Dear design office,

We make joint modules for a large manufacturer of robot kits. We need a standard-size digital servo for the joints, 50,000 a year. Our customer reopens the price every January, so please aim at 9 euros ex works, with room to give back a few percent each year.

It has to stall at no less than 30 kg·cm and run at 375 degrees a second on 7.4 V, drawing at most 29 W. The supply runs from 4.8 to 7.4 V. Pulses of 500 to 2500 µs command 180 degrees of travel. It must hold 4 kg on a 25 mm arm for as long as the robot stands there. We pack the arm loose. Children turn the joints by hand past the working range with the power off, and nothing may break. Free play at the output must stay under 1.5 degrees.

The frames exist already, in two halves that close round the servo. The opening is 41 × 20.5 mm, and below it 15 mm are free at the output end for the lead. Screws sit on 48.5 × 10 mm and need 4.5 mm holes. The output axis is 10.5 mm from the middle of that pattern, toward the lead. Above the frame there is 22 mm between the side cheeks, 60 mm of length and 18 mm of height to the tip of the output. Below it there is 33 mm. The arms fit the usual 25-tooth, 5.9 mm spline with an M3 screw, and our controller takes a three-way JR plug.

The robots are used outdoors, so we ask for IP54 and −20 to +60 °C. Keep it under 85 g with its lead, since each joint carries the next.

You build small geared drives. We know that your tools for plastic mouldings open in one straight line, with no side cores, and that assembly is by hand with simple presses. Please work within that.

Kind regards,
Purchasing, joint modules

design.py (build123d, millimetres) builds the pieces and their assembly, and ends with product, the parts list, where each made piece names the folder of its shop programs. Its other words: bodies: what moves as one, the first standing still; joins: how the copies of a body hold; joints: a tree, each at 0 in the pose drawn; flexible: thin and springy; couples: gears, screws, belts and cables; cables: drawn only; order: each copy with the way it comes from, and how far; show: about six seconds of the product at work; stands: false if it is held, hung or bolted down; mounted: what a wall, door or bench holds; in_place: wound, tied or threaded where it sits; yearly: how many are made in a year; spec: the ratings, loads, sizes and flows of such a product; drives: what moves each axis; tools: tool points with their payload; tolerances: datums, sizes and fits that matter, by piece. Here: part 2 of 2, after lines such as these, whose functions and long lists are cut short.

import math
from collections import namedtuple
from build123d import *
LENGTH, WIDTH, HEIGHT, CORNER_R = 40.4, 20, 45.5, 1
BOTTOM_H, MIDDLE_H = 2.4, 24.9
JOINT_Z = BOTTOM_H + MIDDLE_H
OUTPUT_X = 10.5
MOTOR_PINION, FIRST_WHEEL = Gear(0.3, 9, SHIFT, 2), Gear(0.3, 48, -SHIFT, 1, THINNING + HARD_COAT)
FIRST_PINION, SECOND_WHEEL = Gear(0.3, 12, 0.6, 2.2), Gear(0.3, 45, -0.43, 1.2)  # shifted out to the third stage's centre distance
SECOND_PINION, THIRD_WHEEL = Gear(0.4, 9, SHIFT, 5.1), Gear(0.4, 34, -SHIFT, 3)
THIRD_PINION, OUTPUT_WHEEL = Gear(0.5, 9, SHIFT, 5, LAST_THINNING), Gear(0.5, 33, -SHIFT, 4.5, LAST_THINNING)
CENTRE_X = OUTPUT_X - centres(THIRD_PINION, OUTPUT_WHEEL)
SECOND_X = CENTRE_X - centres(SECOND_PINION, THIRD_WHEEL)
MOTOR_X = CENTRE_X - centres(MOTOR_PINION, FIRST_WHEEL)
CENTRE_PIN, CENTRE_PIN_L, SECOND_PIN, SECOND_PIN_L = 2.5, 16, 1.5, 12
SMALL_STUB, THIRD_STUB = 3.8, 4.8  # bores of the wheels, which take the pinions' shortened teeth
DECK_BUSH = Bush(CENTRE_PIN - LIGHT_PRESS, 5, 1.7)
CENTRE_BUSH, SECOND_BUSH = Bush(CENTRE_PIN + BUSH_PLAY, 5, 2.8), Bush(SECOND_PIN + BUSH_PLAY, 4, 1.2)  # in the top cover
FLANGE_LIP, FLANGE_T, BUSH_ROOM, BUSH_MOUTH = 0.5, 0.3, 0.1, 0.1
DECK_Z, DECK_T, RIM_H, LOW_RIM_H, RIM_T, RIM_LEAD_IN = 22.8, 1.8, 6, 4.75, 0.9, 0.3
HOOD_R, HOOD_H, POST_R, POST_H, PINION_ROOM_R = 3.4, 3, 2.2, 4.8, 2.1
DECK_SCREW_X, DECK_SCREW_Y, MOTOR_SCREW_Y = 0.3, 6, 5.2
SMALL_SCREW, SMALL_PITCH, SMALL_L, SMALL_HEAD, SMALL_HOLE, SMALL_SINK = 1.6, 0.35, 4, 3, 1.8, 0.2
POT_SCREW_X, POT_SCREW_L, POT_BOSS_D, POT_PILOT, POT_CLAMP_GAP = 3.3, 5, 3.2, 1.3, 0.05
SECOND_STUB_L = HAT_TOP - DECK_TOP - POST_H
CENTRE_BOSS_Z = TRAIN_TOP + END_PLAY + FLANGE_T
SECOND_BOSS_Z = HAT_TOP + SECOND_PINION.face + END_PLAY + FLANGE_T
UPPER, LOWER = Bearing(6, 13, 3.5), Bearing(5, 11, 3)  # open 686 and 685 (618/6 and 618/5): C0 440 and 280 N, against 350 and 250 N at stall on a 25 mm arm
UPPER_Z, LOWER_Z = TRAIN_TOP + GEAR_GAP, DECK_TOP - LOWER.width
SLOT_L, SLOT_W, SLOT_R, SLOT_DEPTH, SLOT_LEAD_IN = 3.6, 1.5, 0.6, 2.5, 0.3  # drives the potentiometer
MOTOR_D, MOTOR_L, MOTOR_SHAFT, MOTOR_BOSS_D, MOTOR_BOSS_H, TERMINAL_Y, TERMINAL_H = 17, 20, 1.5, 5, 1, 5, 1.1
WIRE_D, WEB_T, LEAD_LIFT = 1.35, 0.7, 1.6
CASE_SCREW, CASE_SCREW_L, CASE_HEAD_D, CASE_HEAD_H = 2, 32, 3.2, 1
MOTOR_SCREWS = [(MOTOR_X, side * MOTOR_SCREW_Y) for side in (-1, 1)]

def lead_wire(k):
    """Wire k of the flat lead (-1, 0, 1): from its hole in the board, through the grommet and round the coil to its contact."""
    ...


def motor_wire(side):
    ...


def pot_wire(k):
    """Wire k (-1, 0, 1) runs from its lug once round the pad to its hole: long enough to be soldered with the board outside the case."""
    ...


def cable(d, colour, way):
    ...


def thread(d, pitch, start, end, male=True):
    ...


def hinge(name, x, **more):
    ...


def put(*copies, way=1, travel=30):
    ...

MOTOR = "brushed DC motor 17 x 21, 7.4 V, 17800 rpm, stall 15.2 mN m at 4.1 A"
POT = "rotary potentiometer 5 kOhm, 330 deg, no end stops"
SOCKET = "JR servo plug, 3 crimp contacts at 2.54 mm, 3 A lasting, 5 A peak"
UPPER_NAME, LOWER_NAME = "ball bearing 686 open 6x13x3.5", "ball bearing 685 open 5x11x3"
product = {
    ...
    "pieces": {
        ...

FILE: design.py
        "Centre bush": {"folder": "centre_bush", "material": "brass C360", "finish": "brass"},
        "Second bush": {"folder": "second_bush", "material": "brass C360", "finish": "brass"},
        "Grommet": {"folder": "grommet", "material": "rubber NBR", "finish": "black rubber"},
        "Insulating pad": {"folder": "insulating_pad", "material": "foam", "finish": "black foam"},
        "Control board": {"folder": "control_board", "material": "FR4", "finish": "green plastic"},
        "Centre pin": {"bought": "hardened dowel pin ISO 8734 2.5x16", "material": "bearing steel 100Cr6", "finish": "steel"},
        "Second pin": {"bought": "hardened dowel pin ISO 8734 1.5x12", "material": "bearing steel 100Cr6", "finish": "steel"},
        "Upper bearing inner ring": {"bought": UPPER_NAME, "material": "bearing steel 100Cr6", "finish": "steel", "grams": 0.5},
        "Upper bearing outer ring": {"bought": UPPER_NAME, "material": "bearing steel 100Cr6", "finish": "steel", "grams": 1.4},
        "Lower bearing inner ring": {"bought": LOWER_NAME, "material": "bearing steel 100Cr6", "finish": "steel", "grams": 0.3},
        "Lower bearing outer ring": {"bought": LOWER_NAME, "material": "bearing steel 100Cr6", "finish": "steel", "grams": 0.9},
        "Motor": {"bought": MOTOR, "material": "steel", "finish": "zinc steel", "grams": 14,
                  "threads": [thread(SMALL_SCREW, SMALL_PITCH, (0, y, 0), (0, y, -3.2), male=False) for _, y in MOTOR_SCREWS]},
        "Motor rotor": {"bought": MOTOR, "material": "steel", "finish": "copper", "grams": 7},
        "Potentiometer": {"bought": POT, "material": "PBT-GF30", "finish": "black plastic", "grams": 1},
        "Potentiometer shaft": {"bought": POT, "material": "acetal (POM)", "finish": "black plastic", "grams": 0.1},
        "Shaft seal": {"bought": "ORING 6x1", "material": "rubber NBR", "finish": "red rubber"},
        "Case seal": {"bought": "O-ring NBR 30 x 0.6", "material": "rubber NBR", "finish": "black rubber"},
        "Case screw": {"bought": "thread-forming pan head screw M2x32, cross recess, black zinc", "material": "steel", "finish": "blackened steel",
                       "threads": [thread(CASE_SCREW, -0.4, (0, 0, 8 - CASE_SCREW_L), (0, 0, -CASE_SCREW_L))]},
        "Deck screw": {"bought": "countersunk screw ISO 7046 M1.6x4, thread lock", "material": "steel", "finish": "zinc steel",
                       "threads": [thread(SMALL_SCREW, SMALL_PITCH, (0, 0, -1), (0, 0, -SMALL_L))]},
        "Potentiometer screw": {"bought": "thread-forming flange head screw 1.6x5", "material": "steel", "finish": "zinc steel",
                                "threads": [thread(SMALL_SCREW, -0.6, (0, 0, 0), (0, 0, -POT_SCREW_L))]},
        "Plug": {"bought": SOCKET, "material": "PA6", "finish": "black plastic", "grams": 0.2},
        "Plug contact": {"bought": SOCKET, "material": "phosphor bronze", "finish": "gold", "grams": 0.07},
        "Lead tie": {"bought": "twist tie, PVC on wire", "material": "PVC", "finish": "black plastic", "flexible": True},
    },
    "bodies": {
        "case": ["Middle case-1"],
        "output": ["Output shaft-1", "Output wheel-1", "Upper bearing inner ring-1", "Lower bearing inner ring-1", "Potentiometer shaft-1"],
        "third gear": ["Third pinion-1", "Third wheel-1"],
        "second gear": ["Second pinion-1", "Second wheel-1"],
        "first gear": ["First pinion-1", "First wheel-1"],
        "rotor": ["Motor rotor-1", "Motor pinion-1"],
    },
    "joins": [
        ["Output wheel-1", "Output shaft-1", "press"],
        ["Third pinion-1", "Third wheel-1", "press"],
        ["Second pinion-1", "Second wheel-1", "press"],
        ["First pinion-1", "First wheel-1", "press"],
        ["Motor pinion-1", "Motor rotor-1", "press"],
        ["Deck bush-1", "Gear deck-1", "press"],
        ["Centre pin-1", "Deck bush-1", "press"],
        ["Centre bush-1", "Top cover-1", "press"],
        ["Second bush-1", "Top cover-1", "press"],
        ["Second pin-1", "Gear deck-1", "press"],  # only a push fit: the hole's floor and the top cover keep it in
        ["Lower bearing outer ring-1", "Gear deck-1", "press"],
        ["Upper bearing outer ring-1", "Top cover-1", "press"],
        ["Potentiometer shaft-1", "Output shaft-1", "press"],
        ["Potentiometer-1", "Gear deck-1", "glue"],  # epoxy at its seat and ribs keeps the zero and seals it
        ["Motor-1", "Middle case-1", "glue"],  # soft silicone that only carries heat; two screws hold the motor
        ["Label-1", "Top cover-1", "glue"],
        ["Insulating pad-1", "Potentiometer-1", "glue"],
    ],
    "joints": [
        hinge("output", OUTPUT_X, range=[-90, 90]),  # the controller's range; unpowered it turns all round
        hinge("third gear", CENTRE_X),
        hinge("second gear", SECOND_X),
        hinge("first gear", CENTRE_X),
        hinge("rotor", MOTOR_X),
    ],
    # Teeth and pins run in lithium grease with MoS2 (friction 0.1 or less), which is not drawn
    "couples": [
        {"follows": "third gear", "drive": "output", "ratio": -OUTPUT_WHEEL.teeth / THIRD_PINION.teeth, "between": ["Third pinion-1", "Output wheel-1"]},
        {"follows": "second gear", "drive": "third gear", "ratio": -THIRD_WHEEL.teeth / SECOND_PINION.teeth, "between": ["Second pinion-1", "Third wheel-1"]},
        {"follows": "first gear", "drive": "second gear", "ratio": -SECOND_WHEEL.teeth / FIRST_PINION.teeth, "between": ["First pinion-1", "Second wheel-1"]},
        {"follows": "rotor", "drive": "first gear", "ratio": -FIRST_WHEEL.teeth / MOTOR_PINION.teeth, "between": ["Motor pinion-1", "First wheel-1"]},
    ],
    # Lead, bridge and shunt leave 3.9 A at stall: 14.6 mN m x 277 x 0.76 = 3.07 N m. Against the train's drag, 17350 rpm / 277 = 375 degrees a second.
    "drives": [{"joint": "output", "by": ["Motor-1", "Motor rotor-1"], "rated": 0.98, "peak": 2.94, "speed": 375, "brake": False}],
    # The rated torque carries 4 kg on a 25 mm arm; the arm is loose in the box, so the load stands on the spline
    "tools": [{"on": "Output shaft-1", "at": [OUTPUT_X, 0, HEIGHT], "payload_kg": 4}],
    # Rails: V+ 4.8 to 7.4 V, 3.9 A at stall, from the host through the red and brown wires (22 AWG) to J1;
    #        +3V3, 10 mA, from regulator U2 on the board, for controller U1 and the potentiometer.
    # Pulse: orange wire to J1, through R7 to U1.
    # Motor: H-bridge Q1 to Q4 (good for the stall current), through two 24 AWG wires from M1; U1 reads its current at shunt R11.
    # Potentiometer: three 30 AWG wires from RV1; its wiper goes to U1's converter.
    # The lead is bonded into the grommet with cyanoacrylate over the whole passage, so that the grommet's catch takes a pull.
    # There is no brake, fan or stop input: the host cuts V+.
    "cables": [
        *[cable(WIRE_D, colour, lead_wire(k)) for k, colour in ((-1, "#f59a23"), (0, "#e02424"), (1, "#4a2622"))],
        *[cable(1, colour, motor_wire(side)) for side, colour in ((-1, "red"), (1, "black"))],
        *[cable(0.7, colour, pot_wire(k)) for k, colour in ((-1, "red"), (0, "yellow"), (1, "green"))],
    ],
    "order": [
        put("Middle case-1"),
        {"group": "deck", "steps": [
            put("Gear deck-1"),
            put("Deck bush-1", "Second pin-1"),
            put("Lower bearing outer ring-1", "Lower bearing inner ring-1"),
            {"group": "motor", "steps": [put("Motor-1", "Motor rotor-1"), put("Motor pinion-1")]},
            put("@motor", way=-1),
            put("Deck screw-1", "Deck screw-2"),
            put("Potentiometer-1", "Potentiometer shaft-1", way=-1),
            put("Potentiometer screw-1", way=-1),
        ]},
        put("@deck"),
        put("Deck screw-3", "Deck screw-4"),
        # The bore of each compound gear is lapped to size once its wheel is on, which takes out what the quench and the press have moved
        {"group": "first gear", "steps": [put("First wheel-1"), put("First pinion-1")]},
        {"put": ["@first gear"], "path": [[3, 0, 0], [0, 0, 20]]},
        put("Centre pin-1"),
        {"group": "second gear", "steps": [put("Second wheel-1"), put("Second pinion-1")]},
        put("@second gear"),
        # The potentiometer is centred by its reading, which lays its blade along the case
        {"group": "output", "steps": [put("Output shaft-1"), put("Output wheel-1", way=-1)]},
        put("@output"),
        {"group": "third gear", "steps": [put("Third pinion-1"), put("Third wheel-1")]},
        put("@third gear"),
        put("Case seal-1"),
        {"group": "top", "steps": [
            put("Top cover-1"),
            put("Centre bush-1", "Second bush-1", "Shaft seal-1", way=-1),
            put("Upper bearing outer ring-1", "Upper bearing inner ring-1", way=-1),
        ]},
        put("@top"),
        put("Insulating pad-1", way=-1),
        # The board comes with the motor's wires and the lead, already bonded into the grommet. All wires are soldered with the board
        # outside the case; a turn of it then lays the potentiometer's wires round the pad.
        put("Control board-1", way=-1),
        put("Grommet-1", way=-1),
        {"group": "bottom", "steps": [put("Bottom cover-1"), put("Case seal-2")]},
        put("@bottom", way=-1),
        put(*[f"Case screw-{n}" for n in (1, 2, 3, 4)], way=-1, travel=40),
        put("Label-1"),
        # The plug is on the lead from the start; this step tucks it into the coil
        {"put": ["Plug-1", "Plug contact-1", "Plug contact-2", "Plug contact-3"], "from": [0, -1, 0], "travel": 20},
        {"put": ["Lead tie-1"], "in_place": "tied"},
    ],
    "show": [
        {"move": {"output": 90}, "seconds": 1.5},
        {"move": {"output": -90}, "seconds": 2.5},
        {"move": {"output": 30}, "seconds": 1.2},
        {"move": {"output": 0}, "seconds": 0.8},
    ],
    # All four meshes hang on the centre pin, so its seats are the datums and each centre distance holds 0.06 either way.
    # The faces and lengths that set the gears' end play keep it between 0.03 and 0.47.
    "tolerances": {
        "Gear deck": {"datums": [[-OUTPUT_X, DECK_SCREW_Y, 0], [CENTRE_X, 0, DECK_T / 2], [OUTPUT_X, 0, DECK_T / 2]],
                      "features": [{"at": [SECOND_X, 0, DECK_T + POST_H - 1], "position": 0.11},
                                   {"at": [OUTPUT_X, 0, DECK_T / 2], "position": 0.12},
                                   {"at": [MOTOR_X, 0, MOTOR_BOSS_H / 2], "position": 0.11},
                                   {"at": [CENTRE_X + DECK_BUSH.outside / 2 + FLANGE_LIP / 2, 0, DECK_T], "place": 0.055},
                                   {"at": [SECOND_X + POST_R / 2, 0, DECK_T + POST_H], "place": 0.06}]},
        "Top cover": {"datums": [[0, WIDTH / 2 - 0.5, 0], [CENTRE_X, 0, CENTRE_BOSS_Z - JOINT_Z + 1], [OUTPUT_X, 0, UPPER_Z - JOINT_Z + UPPER.width / 2]],
                      "features": [{"at": [SECOND_X, 0, SECOND_BOSS_Z - JOINT_Z + 1], "position": 0.11},
                                   {"at": [OUTPUT_X, 0, UPPER_Z - JOINT_Z + UPPER.width / 2], "position": 0.11},
                                   *[{"at": [x, size.outside / 2 + FLANGE_LIP / 2, z - JOINT_Z], "place": 0.065}
                                     for x, z, size in ((CENTRE_X, CENTRE_BOSS_Z, CENTRE_BUSH), (SECOND_X, SECOND_BOSS_Z, SECOND_BUSH))]]},
        "Middle case": {"datums": [[0, WIDTH / 2 - 0.2, MIDDLE_H]], "features": [{"at": [DECK_SCREW_X, DECK_SCREW_Y + SMALL_SCREW, DECK_Z - BOTTOM_H], "place": 0.03}]},
        **{name: {"datums": [[pin / 2 + 0.15, 0, -stub_l]],
                  "features": [{"at": [0, 0, gear.face / 2], "size": "H6"}, {"at": [pin / 2 + 0.15, 0, gear.face], "place": 0.015}]}
           for name, gear, stub_l, pin in (("First pinion", FIRST_PINION, FIRST_WHEEL.face, CENTRE_PIN), ("Second pinion", SECOND_PINION, SECOND_STUB_L, SECOND_PIN),
                                           ("Third pinion", THIRD_PINION, THIRD_WHEEL.face, CENTRE_PIN))},
        **{name: {"datums": [[size.outside / 2 + FLANGE_LIP / 2, 0, 0]], "features": [{"at": [size.outside / 2, 0, FLANGE_T], "place": 0.02}]}
           for name, size in (("Deck bush", DECK_BUSH), ("Centre bush", CENTRE_BUSH), ("Second bush", SECOND_BUSH))},
        "Output shaft": {"features": [{"at": [0, side * SLOT_W / 2, SLOT_DEPTH / 2], "place": 0.01} for side in (-1, 1)]},
        "Third wheel": {"general": "ISO 2768-fH", "features": [{"at": [0, 0, THIRD_WHEEL.face / 2], "d": THIRD_STUB, "size": "H8", "position": 0.03}]},
    },
    "stands": False,
    "mounted": ["Top cover-1"],
    "spec": {
        "grams": 68,
        "size": [None, WIDTH, HEIGHT],
        "volts": 7.4, "watts": 29, "ip": 54, "celsius": [-20, 60],
        "mates": [["Output shaft-1", "M3"]],
        "loads": [{"joint": "output", "newton_metres": 2.94}],
    },
}
